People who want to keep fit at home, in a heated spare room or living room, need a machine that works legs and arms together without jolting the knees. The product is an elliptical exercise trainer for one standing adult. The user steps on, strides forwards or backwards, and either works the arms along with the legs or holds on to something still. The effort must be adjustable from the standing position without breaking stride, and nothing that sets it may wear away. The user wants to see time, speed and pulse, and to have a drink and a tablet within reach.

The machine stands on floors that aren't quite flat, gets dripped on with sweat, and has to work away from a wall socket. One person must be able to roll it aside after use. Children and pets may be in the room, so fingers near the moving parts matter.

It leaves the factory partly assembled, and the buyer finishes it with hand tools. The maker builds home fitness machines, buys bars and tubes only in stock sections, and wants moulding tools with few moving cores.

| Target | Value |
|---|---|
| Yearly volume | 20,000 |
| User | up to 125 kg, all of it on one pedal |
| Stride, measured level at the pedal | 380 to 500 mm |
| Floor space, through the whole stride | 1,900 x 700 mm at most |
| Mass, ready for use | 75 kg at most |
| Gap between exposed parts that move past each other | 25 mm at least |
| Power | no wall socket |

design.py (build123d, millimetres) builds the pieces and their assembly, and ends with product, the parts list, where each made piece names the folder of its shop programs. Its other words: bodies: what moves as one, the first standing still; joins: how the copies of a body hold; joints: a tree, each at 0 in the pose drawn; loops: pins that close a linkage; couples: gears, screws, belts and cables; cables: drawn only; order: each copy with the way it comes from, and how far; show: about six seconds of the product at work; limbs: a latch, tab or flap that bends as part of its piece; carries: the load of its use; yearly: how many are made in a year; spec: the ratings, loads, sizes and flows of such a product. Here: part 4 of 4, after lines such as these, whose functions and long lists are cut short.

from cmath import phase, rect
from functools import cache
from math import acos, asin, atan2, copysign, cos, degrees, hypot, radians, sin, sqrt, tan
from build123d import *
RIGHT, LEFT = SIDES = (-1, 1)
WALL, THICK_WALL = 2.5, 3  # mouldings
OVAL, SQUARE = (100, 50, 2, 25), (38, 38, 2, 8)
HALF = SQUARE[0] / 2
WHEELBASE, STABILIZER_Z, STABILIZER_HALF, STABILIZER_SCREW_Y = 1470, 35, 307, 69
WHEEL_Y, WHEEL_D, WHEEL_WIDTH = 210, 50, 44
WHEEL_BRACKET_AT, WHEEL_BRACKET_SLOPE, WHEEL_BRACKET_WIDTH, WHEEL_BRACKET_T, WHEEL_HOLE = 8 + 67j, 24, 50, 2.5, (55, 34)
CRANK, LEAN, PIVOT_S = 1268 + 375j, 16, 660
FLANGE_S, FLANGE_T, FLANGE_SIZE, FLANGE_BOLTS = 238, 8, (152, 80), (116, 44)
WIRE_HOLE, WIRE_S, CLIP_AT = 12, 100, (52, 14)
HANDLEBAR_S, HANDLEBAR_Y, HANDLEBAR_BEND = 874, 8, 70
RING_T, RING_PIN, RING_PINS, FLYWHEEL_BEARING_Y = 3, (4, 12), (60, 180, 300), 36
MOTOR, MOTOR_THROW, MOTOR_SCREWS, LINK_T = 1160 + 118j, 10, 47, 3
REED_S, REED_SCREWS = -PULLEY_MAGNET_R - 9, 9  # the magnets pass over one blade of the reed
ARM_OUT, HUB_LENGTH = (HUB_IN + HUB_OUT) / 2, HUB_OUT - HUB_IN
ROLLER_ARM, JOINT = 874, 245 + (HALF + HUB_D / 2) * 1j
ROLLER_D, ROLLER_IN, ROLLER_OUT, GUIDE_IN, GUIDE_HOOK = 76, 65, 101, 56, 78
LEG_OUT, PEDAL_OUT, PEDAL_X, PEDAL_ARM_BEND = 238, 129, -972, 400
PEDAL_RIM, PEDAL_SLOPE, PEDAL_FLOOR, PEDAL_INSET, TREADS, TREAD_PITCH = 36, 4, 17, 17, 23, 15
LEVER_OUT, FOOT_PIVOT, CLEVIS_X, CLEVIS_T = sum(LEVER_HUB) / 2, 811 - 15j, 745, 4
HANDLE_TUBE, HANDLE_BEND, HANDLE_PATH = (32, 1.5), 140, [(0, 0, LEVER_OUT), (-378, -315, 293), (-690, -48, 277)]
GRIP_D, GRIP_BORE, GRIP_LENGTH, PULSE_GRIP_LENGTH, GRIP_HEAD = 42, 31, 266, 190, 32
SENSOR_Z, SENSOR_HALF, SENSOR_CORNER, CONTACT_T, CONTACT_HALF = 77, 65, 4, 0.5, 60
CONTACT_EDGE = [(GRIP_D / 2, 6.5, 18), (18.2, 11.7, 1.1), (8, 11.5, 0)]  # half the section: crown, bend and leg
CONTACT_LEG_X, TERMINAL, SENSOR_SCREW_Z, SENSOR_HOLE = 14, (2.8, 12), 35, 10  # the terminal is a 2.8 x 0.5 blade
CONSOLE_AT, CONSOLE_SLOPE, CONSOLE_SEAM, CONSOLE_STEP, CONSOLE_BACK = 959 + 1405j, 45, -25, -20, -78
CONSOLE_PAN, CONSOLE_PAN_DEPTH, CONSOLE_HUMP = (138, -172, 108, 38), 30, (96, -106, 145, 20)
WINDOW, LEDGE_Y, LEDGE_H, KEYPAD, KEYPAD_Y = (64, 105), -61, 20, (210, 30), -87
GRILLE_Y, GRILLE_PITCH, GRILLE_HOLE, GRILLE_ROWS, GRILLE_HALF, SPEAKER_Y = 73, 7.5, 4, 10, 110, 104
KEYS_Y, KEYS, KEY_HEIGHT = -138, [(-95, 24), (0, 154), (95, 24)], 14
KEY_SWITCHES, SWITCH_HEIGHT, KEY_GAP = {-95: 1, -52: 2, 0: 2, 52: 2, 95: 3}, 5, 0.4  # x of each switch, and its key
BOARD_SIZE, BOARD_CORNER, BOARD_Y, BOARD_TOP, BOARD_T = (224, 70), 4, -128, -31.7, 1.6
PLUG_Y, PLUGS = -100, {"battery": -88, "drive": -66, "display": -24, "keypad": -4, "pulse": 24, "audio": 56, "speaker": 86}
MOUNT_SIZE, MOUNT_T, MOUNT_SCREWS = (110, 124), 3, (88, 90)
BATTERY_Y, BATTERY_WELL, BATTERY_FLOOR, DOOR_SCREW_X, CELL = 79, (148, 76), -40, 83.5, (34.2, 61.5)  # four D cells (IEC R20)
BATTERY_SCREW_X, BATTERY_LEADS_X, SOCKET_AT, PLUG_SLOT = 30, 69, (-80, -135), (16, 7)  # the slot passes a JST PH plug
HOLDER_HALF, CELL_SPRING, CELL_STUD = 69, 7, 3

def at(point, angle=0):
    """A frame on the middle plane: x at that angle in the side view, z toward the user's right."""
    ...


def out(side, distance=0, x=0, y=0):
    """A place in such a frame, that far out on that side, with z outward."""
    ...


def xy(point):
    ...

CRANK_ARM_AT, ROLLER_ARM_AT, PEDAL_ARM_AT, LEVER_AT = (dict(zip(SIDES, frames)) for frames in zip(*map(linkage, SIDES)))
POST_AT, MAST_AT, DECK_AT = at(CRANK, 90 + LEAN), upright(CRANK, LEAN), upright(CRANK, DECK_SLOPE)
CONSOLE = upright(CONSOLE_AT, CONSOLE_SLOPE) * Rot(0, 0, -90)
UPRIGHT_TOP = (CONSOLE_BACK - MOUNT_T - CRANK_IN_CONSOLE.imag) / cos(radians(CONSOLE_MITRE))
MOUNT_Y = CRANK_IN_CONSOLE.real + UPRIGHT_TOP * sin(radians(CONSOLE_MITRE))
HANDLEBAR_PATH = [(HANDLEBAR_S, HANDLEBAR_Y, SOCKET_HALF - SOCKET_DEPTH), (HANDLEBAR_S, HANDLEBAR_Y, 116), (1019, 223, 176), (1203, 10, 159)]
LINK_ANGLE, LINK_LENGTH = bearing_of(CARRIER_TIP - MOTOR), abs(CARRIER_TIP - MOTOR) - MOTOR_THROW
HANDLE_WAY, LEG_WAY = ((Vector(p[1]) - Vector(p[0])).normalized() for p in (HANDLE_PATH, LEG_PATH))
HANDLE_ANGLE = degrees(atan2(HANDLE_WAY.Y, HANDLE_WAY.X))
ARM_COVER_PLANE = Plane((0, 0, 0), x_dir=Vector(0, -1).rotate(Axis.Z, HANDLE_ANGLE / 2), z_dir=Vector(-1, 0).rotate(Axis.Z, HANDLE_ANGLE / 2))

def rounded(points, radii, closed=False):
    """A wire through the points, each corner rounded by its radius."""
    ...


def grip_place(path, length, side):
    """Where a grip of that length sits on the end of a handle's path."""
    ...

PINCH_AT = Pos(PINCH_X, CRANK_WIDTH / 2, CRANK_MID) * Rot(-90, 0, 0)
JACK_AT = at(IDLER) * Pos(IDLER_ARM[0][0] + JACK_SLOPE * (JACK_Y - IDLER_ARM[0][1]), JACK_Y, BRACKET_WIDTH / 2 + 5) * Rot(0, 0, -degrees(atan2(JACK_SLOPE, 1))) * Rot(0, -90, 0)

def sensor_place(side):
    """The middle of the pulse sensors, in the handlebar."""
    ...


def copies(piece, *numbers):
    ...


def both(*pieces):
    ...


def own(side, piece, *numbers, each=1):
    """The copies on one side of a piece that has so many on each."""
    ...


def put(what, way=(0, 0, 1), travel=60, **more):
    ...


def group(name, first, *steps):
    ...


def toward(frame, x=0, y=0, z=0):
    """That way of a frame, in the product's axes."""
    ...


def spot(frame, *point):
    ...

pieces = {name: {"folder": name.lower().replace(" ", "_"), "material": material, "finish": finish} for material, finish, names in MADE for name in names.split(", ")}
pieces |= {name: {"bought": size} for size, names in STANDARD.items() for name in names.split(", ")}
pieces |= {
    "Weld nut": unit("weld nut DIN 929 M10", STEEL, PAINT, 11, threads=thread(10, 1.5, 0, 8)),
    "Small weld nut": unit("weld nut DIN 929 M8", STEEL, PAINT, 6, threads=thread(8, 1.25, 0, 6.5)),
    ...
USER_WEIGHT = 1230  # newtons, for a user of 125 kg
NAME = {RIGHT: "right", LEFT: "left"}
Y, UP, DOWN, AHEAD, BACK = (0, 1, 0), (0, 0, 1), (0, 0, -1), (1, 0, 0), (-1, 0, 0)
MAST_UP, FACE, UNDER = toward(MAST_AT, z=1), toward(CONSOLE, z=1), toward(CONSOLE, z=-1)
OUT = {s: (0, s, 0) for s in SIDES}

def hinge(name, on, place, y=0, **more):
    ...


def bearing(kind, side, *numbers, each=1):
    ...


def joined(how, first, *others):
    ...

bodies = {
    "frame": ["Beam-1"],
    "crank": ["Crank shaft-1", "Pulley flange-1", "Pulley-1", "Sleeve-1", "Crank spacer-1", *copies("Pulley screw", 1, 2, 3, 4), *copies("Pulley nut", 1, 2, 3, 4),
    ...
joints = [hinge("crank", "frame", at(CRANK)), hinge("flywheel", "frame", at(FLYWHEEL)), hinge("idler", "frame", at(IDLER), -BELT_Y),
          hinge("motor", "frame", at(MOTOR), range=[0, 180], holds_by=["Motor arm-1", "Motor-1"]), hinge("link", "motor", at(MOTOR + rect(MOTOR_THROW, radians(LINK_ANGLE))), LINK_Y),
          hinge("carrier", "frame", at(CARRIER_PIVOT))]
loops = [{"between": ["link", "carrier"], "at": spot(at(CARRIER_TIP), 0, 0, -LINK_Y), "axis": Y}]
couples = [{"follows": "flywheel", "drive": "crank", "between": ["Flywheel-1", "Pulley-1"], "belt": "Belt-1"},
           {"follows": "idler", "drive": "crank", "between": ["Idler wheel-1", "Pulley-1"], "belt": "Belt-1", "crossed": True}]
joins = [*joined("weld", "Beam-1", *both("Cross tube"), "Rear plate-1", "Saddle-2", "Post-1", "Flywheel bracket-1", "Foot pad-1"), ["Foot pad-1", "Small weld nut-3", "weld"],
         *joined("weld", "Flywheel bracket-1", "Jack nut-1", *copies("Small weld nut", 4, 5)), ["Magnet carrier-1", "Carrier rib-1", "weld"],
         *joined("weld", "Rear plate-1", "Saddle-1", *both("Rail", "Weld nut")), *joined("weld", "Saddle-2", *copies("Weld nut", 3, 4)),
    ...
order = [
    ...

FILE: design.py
    put("Carrier bolt-1", OUT[RIGHT], 130), put("Small lock nut-1", OUT[LEFT]), put(["Motor-1", "Motor arm-1"], OUT[LEFT], 120), put(both("Motor screw")),
    put("Link-1", OUT[LEFT]), put("E-clip-1", toward(at(0j, LINK_ANGLE), x=-1), 15), put("Link bolt-1", OUT[RIGHT]), put("Small lock nut-2", OUT[LEFT]),
    group("flywheel", "Flywheel-1", put("Brake ring-1", OUT[LEFT], 80), *[put(f"Ring pin-{k}", toward(at(0j, angle), x=1), 20) for k, angle in enumerate(RING_PINS, 1)],
          put(bearing("Flywheel", RIGHT), OUT[RIGHT]), put("Flywheel spacer-1", OUT[LEFT], 80), put(bearing("Flywheel", LEFT), OUT[LEFT]),
          put("Flywheel axle-1", OUT[LEFT], 110), *[put(own(s, "Axle spacer"), OUT[s]) for s in SIDES]),
    put("@flywheel", (-1, 0, 1), 300), *[put(own(s, "Flywheel screw"), OUT[s]) for s in SIDES],
    {"put": ["Belt-1"], "in_place": "wound"},  # it is endless: hung over the hub before the flywheel goes in, then rolled onto the pulley

    group("idler", "Idler bolt-1", put(["Idler hub-1", "Idler wheel-1"], OUT[RIGHT]), put("Idler spacer-1", OUT[RIGHT]), put("Idler arm-1", OUT[RIGHT]),
          put("Large lock nut-3", OUT[RIGHT])),
    put("@idler", OUT[RIGHT]), put(both("Idler screw"), OUT[RIGHT]), put("Jack screw-1", toward(JACK_AT, z=1))]
shields, roller_arms, wheels, linkages = [], [], [], []
for s in SIDES:
    side, outward, inward = NAME[s], OUT[s], OUT[-s]
    one = lambda piece, n=1, each=1: own(s, piece, n, each=each)[0]
    handle, handlebar, shield = f"{side.title()} handle-1", f"{side.title()} handlebar-1", f"{side.title()} shield-1"
    arm_covers = [f"{side.title()} {half} arm cover-1" for half in ("front", "rear")]
    leg_covers = [one("Right leg cover"), one("Left leg cover")]
    roller_washer, guide_washer, lever_washer = own(s, "Washer", each=3)
    (crank_washer, pin_washer, joint_washer), grommets = own(s, "Large washer", each=3), own(s, "Cover grommet", each=3)
    (joint_hub, foot_hub), pedal_saddle = own(s, "Hub", each=2), f"{side.title()} pedal saddle-1"
    arm, pedal_arm, lever = ROLLER_ARM_AT[s], PEDAL_ARM_AT[s], LEVER_AT[s]
    bodies |= {
        f"{side} wheel": [one("Wheel")],
        f"{side} guide": [one("Roller guide")],
        f"{side} roller arm": [*map(one, ("Roller arm", "Roller hub", "Pin hub", "Hub saddle")), joint_hub, *own(s, "Pin bearing outer", each=2),
                               *own(s, "Arm bearing outer", 1, 2, each=4), *own(s, "Bushing", 1, 2, each=4)],
        f"{side} roller": [*map(one, ("Roller", "Roller tyre", "Roller axle", "Roller spacer")), *own(s, "Arm bearing inner", 1, 2, each=4), roller_washer, guide_washer,
                           *[one(piece, 2, 3) for piece in ("Axle screw", "Hub cap", "Cap sleeve", "Hub screw")]],
        f"{side} pedal arm": [*map(one, ("Pedal arm", "Pedal axle", "Pedal plate", "Pedal", "Side cap", "Side cap sleeve", "Side cap screw", "Tube plug")), *own(s, "Pedal screw", each=4),
                              *own(s, "Bushing", 3, 4, each=4), joint_washer, foot_hub, pedal_saddle, *[one(piece, 3, 3) for piece in ("Hub cap", "Cap sleeve", "Hub screw")]],
        f"{side} lever": [*map(one, ("Lever hub", "Leg", "Stub", "Clevis", "Clevis pin", "Grip", "Leg cover screw")), handle, *arm_covers, *leg_covers,
                          *own(s, "Arm bearing outer", 3, 4, each=4), *[copy for piece in ("Handle screw", "Clevis screw", "Arm cover screw") for copy in own(s, piece, each=2)]]}
    wheel_axis = at(WHEELBASE + WHEEL_BRACKET_AT, WHEEL_BRACKET_SLOPE) * Pos(WHEEL_HOLE[0], -WHEEL_HOLE[1])
    joints += [hinge(f"{side} wheel", "frame", wheel_axis, s * WHEEL_Y), hinge(f"{side} roller arm", "crank", arm * Pos(ROLLER_ARM, 0), s * ARM_OUT),
               hinge(f"{side} roller", f"{side} roller arm", arm, s * ARM_OUT), hinge(f"{side} pedal arm", f"{side} roller arm", arm * Pos(xy(JOINT)), s * ARM_OUT),
               hinge(f"{side} lever", "frame", lever, s * LEVER_OUT),
               {"name": f"{side} guide", "type": "slide", "on": "frame", "moves": f"{side} guide", "at": spot(arm, 0, 0, -s * GUIDE_IN), "axis": AHEAD}]
    loops += [{"between": [f"{side} guide", f"{side} roller"], "at": spot(arm, 0, 0, -s * (GUIDE_IN + 4)), "axis": Y},
              {"between": [f"{side} pedal arm", f"{side} lever"], "at": spot(pedal_arm, 0, 0, -s * LEG_OUT), "axis": Y}]
    joins += [*joined("weld", one("Rail"), *both("Cross tube")), [one("Crank arm"), one("Crank pin"), "weld"],
              [one("Crank arm"), "Crank shaft-1", "clamp"], [one("Crank arm"), one("Disc"), "snap"],
              *joined("weld", one("Roller arm"), one("Roller hub"), one("Pin hub"), one("Hub saddle")), [one("Hub saddle"), joint_hub, "weld"],
              *joined("weld", one("Pedal arm"), foot_hub, pedal_saddle, one("Pedal plate")), [pedal_saddle, one("Pedal axle"), "weld"],
              *joined("weld", one("Lever hub"), one("Leg"), one("Stub")), [one("Leg"), one("Clevis"), "weld"],
              ["Crank housing-1", one("Crank bearing outer"), "press"], ["Flywheel-1", one("Flywheel bearing outer"), "press"],
              *joined("press", one("Pin hub"), *own(s, "Pin bearing outer", each=2)), *joined("press", one("Roller hub"), *own(s, "Arm bearing outer", 1, 2, each=4)),
              *joined("press", one("Lever hub"), *own(s, "Arm bearing outer", 3, 4, each=4)),
              *joined("press", joint_hub, *own(s, "Bushing", 1, 2, each=4)), *joined("press", foot_hub, *own(s, "Bushing", 3, 4, each=4)),
              [one("Roller axle"), one("Roller"), "press"], [one("Roller tyre"), one("Roller"), "overmould"], [one("Pedal arm"), one("Tube plug"), "press"],
              *joined("press", "Shield cover-1", *grommets[:2]), ["Shield cap-1", grommets[2], "press"],
              *[[one("Hub cap", n, 3), one("Cap sleeve", n, 3), "press"] for n in (1, 2, 3)], [one("Side cap"), one("Side cap sleeve"), "press"],
              [handle, one("Grip"), "press"], [handlebar, one("Pulse grip"), "press"], *[[one("Contact carrier", n, 2), one("Contact", n, 2), "glue"] for n in (1, 2)]]
    handle_way = toward(lever * out(s), HANDLE_WAY.X, -s * HANDLE_WAY.Y, HANDLE_WAY.Z)
    grip, pulse_grip = lever * out(s) * grip_place(HANDLE_PATH, GRIP_LENGTH, s), POST_AT * out(s) * grip_place(HANDLEBAR_PATH, PULSE_GRIP_LENGTH, s)
    across, front = toward(lever * Rot(0, 0, HANDLE_ANGLE), y=1), toward(lever * ARM_COVER_PLANE.location, z=1)
    seat = lambda n, way: put(bearing("Arm", s, n, each=4), way)
    capped = lambda n, way: [put(one(piece, n, 3), way, 24) for piece in ("Hub cap", "Cap sleeve", "Hub screw")]
    crank = CRANK_ARM_AT[s] * out(s)
    order += [put(one("Key"), toward(crank, x=1), 20), group(f"{side} crank", one("Crank arm"), put(one("Crank pin"), outward)), put(f"@{side} crank", outward),
              put(crank_washer, outward), put(one("Axle screw", 1, 3), outward), put(one("Pinch bolt"), toward(crank * PINCH_AT, z=1))]
    shields += [put(shield, outward, 200), put(own(s, "Shield screw", each=2), outward, 100), put([*grommets, one("Lug screw")], toward(DECK_AT, z=1), 20)]
    roller_arms += [
        put(one("Disc"), outward, 120),
        group(f"{side} roller arm", one("Roller arm"), put(one("Roller hub"), toward(arm, x=-1)), put(one("Pin hub"), toward(arm, x=1)),
              put(one("Hub saddle"), toward(arm, y=1)), put(joint_hub, toward(arm, y=1)),
              put(bearing("Pin", s, 1, each=2), inward), put(one("Hub spacer"), outward), put(bearing("Pin", s, 2, each=2), outward),
              seat(1, inward), put(one("Roller spacer"), outward), seat(2, outward), *[put(one("Bushing", n, 4), way) for n, way in ((1, outward), (2, inward))],
              put(one("Roller axle"), inward, 90), group(f"{side} roller", one("Roller"), {"put": [one("Roller tyre")], "in_place": "poured"}), put(f"@{side} roller", inward),
              put(roller_washer, outward), *capped(2, outward)),
        # It is slid on the crank pin with its roller lifted over the track, and then lowered
        {"put": [f"@{side} roller arm"], "turn": {"at": spot(arm, ROLLER_ARM, 0, 0), "axis": Y, "angle": 1}, "from": outward, "travel": 150}, put(pin_washer, outward), *capped(1, outward),
        {"put": [one("Roller guide")], "path": [[0, -s * 24, 0], [0, 0, 110]]}]
    linkages += [
        put(guide_washer, inward, 30), put(one("Axle screw", 2, 3), inward, 30),
        group(f"{side} pedal arm", one("Pedal arm"), put(foot_hub, toward(pedal_arm, x=1)), *[put(copy, toward(pedal_arm, y=-1)) for copy in (pedal_saddle, one("Pedal axle"))],
              put(one("Pedal plate"), toward(pedal_arm, y=1)), *[put(one("Bushing", n, 4), way) for n, way in ((3, outward), (4, inward))], put(one("Tube plug"), toward(pedal_arm, x=-1)),
              put(one("Clevis pin"), outward), put(one("Pedal"), toward(pedal_arm, y=1)), put(own(s, "Pedal screw", each=4), toward(pedal_arm, y=-1)),
              *[put(one(piece), outward) for piece in ("Side cap", "Side cap sleeve", "Side cap screw")]),
        group(f"{side} lever", one("Lever hub"), put(one("Leg"), toward(lever, x=1)), put(one("Stub"), handle_way), put(one("Clevis"), toward(lever, x=1)), seat(3, inward), seat(4, outward)),
        group(f"{side} linkage", f"@{side} pedal arm", put(f"@{side} lever", toward(lever, x=-1), 120),
              *[put(screw, way) for screw, way in zip(own(s, "Clevis screw", each=2), (outward, inward))],
              put(leg_covers[0], OUT[RIGHT]), put(leg_covers[1], OUT[LEFT], 80), put(one("Leg cover screw"), OUT[LEFT], 90)),
        put(f"@{side} linkage", outward, 200), put(joint_washer, inward, 20), *capped(3, inward),
        put(lever_washer, outward), put(one("Axle screw", 3, 3), outward),
        put(handle, handle_way, 100), put(own(s, "Handle screw", each=2), across),
        put(one("Grip"), toward(grip, z=1), 260), put(one("Pulse grip"), toward(pulse_grip, z=1), 190),
        *[put(one(piece, n, 2), toward(pulse_grip, x=way), 40) for piece in ("Contact carrier", "Sensor screw", "Contact") for n, way in ((1, -1), (2, 1))],
        put(arm_covers[0], front, 90), put(arm_covers[1], [-v for v in front], 90), put(own(s, "Arm cover screw", each=2), front, 80)]
    wheels += [put(one("Wheel"), AHEAD), put(one("Wheel bolt"), outward, 80), put(one("Large lock nut"), inward)]
order += [
    *shields, put([*copies("Seam screw", 1, 2, 3), "Tail screw-1"], OUT[LEFT], 110), *roller_arms,
    group("rear stabilizer", "Rear stabilizer-1", put(both("Crush tube"), AHEAD, 110), put("Lift handle-1", BACK), put(both("Small weld nut"), DOWN), put(both("Levelling foot"), DOWN),
          *[put(own(s, "Stabilizer cap"), OUT[s], 70) for s in SIDES]),
    put("@rear stabilizer", BACK, 100), put(both("Stabilizer screw"), BACK, 130),
    group("front stabilizer", "Front stabilizer-1", put(copies("Crush tube", 3, 4), BACK, 110), put(both("Wheel bracket"), (1, 0, 1)), *wheels,
          *[put(f"Stabilizer cap-{3 + (s == LEFT)}", OUT[s], 70) for s in SIDES]),
    put("@front stabilizer", AHEAD, 150), put(copies("Stabilizer screw", 3, 4), AHEAD, 130),
    put("Rear cover-1", UP, 110), put(both("Rear cover screw"), DOWN, 70),
    {"put": ["Track cover-1"], "path": [[0, 0, 70], [-60, 0, 0], [0, 0, 650]]}, put(copies("Track cover screw", 1, 2, 3, 4), DOWN, 70),
    # The upright travels loose, and is bolted on through the opening in the deck
    group("upright", "Upright-1", put("Flange-2", toward(MAST_AT, z=-1)), put("Pivot tube-1", OUT[RIGHT], 200), put("Handlebar socket-1", OUT[RIGHT], 80),
          put("Right handlebar-1", OUT[RIGHT]), put("Left handlebar-1", OUT[LEFT]), put("Console plate-1", FACE), *[put(own(s, "Pivot bushing"), OUT[s]) for s in SIDES]),
    put("@upright", MAST_UP, 100), *[{"put": copies("Upright screw", *pair), "path": [toward(MAST_AT, z=100), toward(MAST_AT, x=reach)]} for pair, reach in (((1, 2), -400), ((3, 4), 200))],
    put("Pivot axle-1", OUT[RIGHT], 400), *linkages,
    {"put": ["Shield cap-1"], "path": [toward(DECK_AT, z=8), toward(DECK_AT, x=120)]}, {"put": ["Shield cover-1"], "path": [toward(DECK_AT, z=8), toward(DECK_AT, x=-120)]},
    group("tray", "Rear upright cover-1", put("Tray-1", toward(MAST_AT, x=-1)), put(both("Tray screw"), toward(MAST_AT, x=1)),
          {"put": both("Tray nut"), "path": [toward(MAST_AT, x=-7.5), toward(MAST_AT, z=-100)]}),
    put("@tray", toward(MAST_AT, x=-1), 80), put(both("Upright cover screw"), toward(MAST_AT, x=-1)),
    put("Front upright cover-1", toward(MAST_AT, x=1), 100), put(copies("Upright cover screw", 3, 4), toward(MAST_AT, x=1)),
    group("console", "Console face-1", put("Keypad-1", FACE), put(["Display-1", "Speaker-1", "Key mat-1"], UNDER), put("Board-1", UNDER),
          put(copies("Board screw", *range(1, 7)), UNDER), group("back", "Console back-1", put("Audio socket-1", FACE), put("Socket nut-1", UNDER),
                                                                 put("Battery holder-1", UNDER), put(both("Holder screw"), UNDER)),
          put("@back", UNDER), put(copies("Console screw", 1, 2, 3, 4), UNDER),
          *[put(cell, UNDER) for cell in copies("Cell", 1, 2, 3, 4)], put("Battery door-1", UNDER), put(both("Door screw"), UNDER)),
    put("@console", FACE, 100), put(copies("Mount screw", 1, 2, 3, 4), UNDER, 25),
    group("tablet holder", "Tablet holder-1", put("Tablet lip-1", FACE), put("Tablet neck-1", UNDER), put(both("Tablet screw"), UNDER, 80)),
    put("@tablet holder", toward(CONSOLE, y=1)), put(copies("Neck screw", 1, 2, 3, 4), UNDER)]


def lead(d, colour, *points):
    """A wire on the frame, through those points."""
    ways = [list((Vector(b) - Vector(a)).normalized()) for a, b in zip([points[0], *points], [*points[1:], points[-1]])]
    return {"d": d, "finish": f"{colour} plastic", "through": [["frame", point, way] for point, way in zip(points, ways)]}


def from_plug(name, x, *points):
    """From that pin of a plug on the board, over the board's edge, and on through the console."""
    x += PLUGS[name]
    return [spot(CONSOLE, *p) for p in ((x, PLUG_Y, BOARD_TOP + 3), (x, PLUG_Y + 4, BOARD_TOP + 14), (x, PLUG_Y + 16, BOARD_TOP + 8), *points)]


def down_the_upright(name, x, *points):
    inside = from_plug(name, x, (PLUGS[name] / 2 + x, MOUNT_Y - 20, CONSOLE_BACK + 24), (x, MOUNT_Y, CONSOLE_BACK))
    return inside + [spot(POST_AT, *p) for p in ((UPRIGHT_TOP - 60, x, 0), *points)]


def to_the_drive(x, *points):
    """Down the upright and the post, and out through the grommet and the clip."""
    s, y = CLIP_AT
    through = [(WIRE_S, x / 2, -15), (WIRE_S, x / 2, -25), (WIRE_S - 2, x / 2, -35), *[(s + k, y + x / 2, -30) for k in (14, 0, -14)]]
    return down_the_upright("drive", x, (HANDLEBAR_S, 37 + x, 0), (PIVOT_S, 32 + x, 0), (FLANGE_S, x, 0), (WIRE_S + 14, x / 2, -4), *through, (0, 48 + x, -30), *points)


cables = [lead(4, "grey", *from_plug("display", 0, (PLUGS["display"], -WINDOW[1] / 2, -16), (PLUGS["display"], 8 - WINDOW[1] / 2, -WALL - 7))),
          lead(3, "grey", *from_plug("keypad", 0)[:2], spot(CONSOLE, 0, KEYPAD_Y, -7), spot(CONSOLE, 0, KEYPAD_Y, -0.6)),
          lead(1.5, "green", *from_plug("drive", 5, (-20, MOUNT_Y - 10, CONSOLE_BACK + 20), (-8, MOUNT_Y, CONSOLE_BACK + 4), (-WIRE_HOLE, MOUNT_Y, CONSOLE_BACK - MOUNT_T / 2))),
          lead(2.5, "grey", *to_the_drive(0), spot(at(MOTOR), 24, 60, -4), spot(at(MOTOR), 24, 26, 0))]

for x, colour in ((-1, "red"), (1, "black")):
    cables += [
        lead(1.5, colour, *from_plug("battery", x, (-BATTERY_LEADS_X, BATTERY_Y - 30 + 3 * x, -24), (-BATTERY_LEADS_X - 2, BATTERY_Y + 3 * x, BATTERY_FLOOR + 8),
                                     (-BATTERY_LEADS_X - 2, BATTERY_Y + 3 * x, BATTERY_FLOOR - 3), (-HOLDER_HALF, BATTERY_Y + 3 * x, BATTERY_FLOOR - 10))),
        lead(1.2, colour, *from_plug("speaker", x, (60 + x, SPEAKER_Y - 30, -20), (12, SPEAKER_Y + 3 * x, -WALL - 12))),
        lead(1.2, colour, *from_plug("audio", x, (PLUGS["audio"] + x, PLUG_Y + 12, -38), (2 * x - SOCKET_AT[0], SOCKET_AT[1], CONSOLE_SEAM - CONSOLE_PAN_DEPTH + WALL + 13))),
        lead(1.5, colour, *to_the_drive(x - 4), spot(at(MOTOR), 14 + 3 * x, 60, 10), spot(at(MOTOR), 14 + 3 * x, 26, 14)),
        lead(1.2, colour, *to_the_drive(x + 4, (REED_S + 25, 62, -5), (REED_S + 2 * x, 46, 22), (REED_S + 2 * x, 12, OVAL[1] / 2 + 3)))]
    for s in SIDES:
        bar = rounded(HANDLEBAR_PATH, [HANDLEBAR_BEND] * 4)
        along = [(p.X + x, p.Y, -s * p.Z) for p in (bar @ (k / 10) for k in range(7))]
        blade = x * (CONTACT_HALF + CONTACT_EDGE[1][2] - CONTACT_T / 2)
        inside = [(0, 9, z) for z in (-CONTACT_HALF, -SENSOR_SCREW_Z, SENSOR_SCREW_Z) if x > 0] + [(x * r, 0, blade) for r in (2, GRIP_D / 2 - TERMINAL[1])]
        cables.append(lead(1.2, colour, *down_the_upright("pulse", 2 * s + x, *[(HANDLEBAR_S + up, HANDLEBAR_Y + x, -s * 2) for up in (24, 12)], *along),
                           *[spot(POST_AT * out(s) * sensor_place(s), *point) for point in inside]))

keys = [{"name": f"key {k}", "of": "Key mat-1", "box": [[x - length / 2 - 1, -KEY_HEIGHT / 2 - 1, BOARD_TOP + SWITCH_HEIGHT], [x + length / 2 + 1, KEY_HEIGHT / 2 + 1, 0]],
         "at": spot(CONSOLE, x, KEYS_Y + KEY_HEIGHT / 2 + 1, CONSOLE_STEP - WALL), "axis": toward(CONSOLE, x=1), "range": [0, 7]} for k, (x, length) in enumerate(KEYS, 1)]

product = {
    "name": "Elliptical trainer", "yearly": 20000, "pieces": pieces, "bodies": bodies, "joins": joins, "joints": joints, "loops": loops, "couples": couples,
    "limbs": keys, "cables": cables, "order": order,
    "carries": [{"on": both("Pedal"), "newtons": USER_WEIGHT}],
    "show": [{"move": {"crank": 720}, "seconds": 4, "steady": True}, {"move": {"motor": 180, "crank": 1080}, "seconds": 2, "steady": True}],
    "spec": {"size": [1690, 620, 1670], "grams": 83200, "volts": 6,
             "loads": [{"on": "Pedal-1", "newtons": USER_WEIGHT, "way": DOWN, "at": spot(PEDAL_ARM_AT[RIGHT], PEDAL_X, HALF + PEDAL_FLOOR, PEDAL_OUT)}]}}
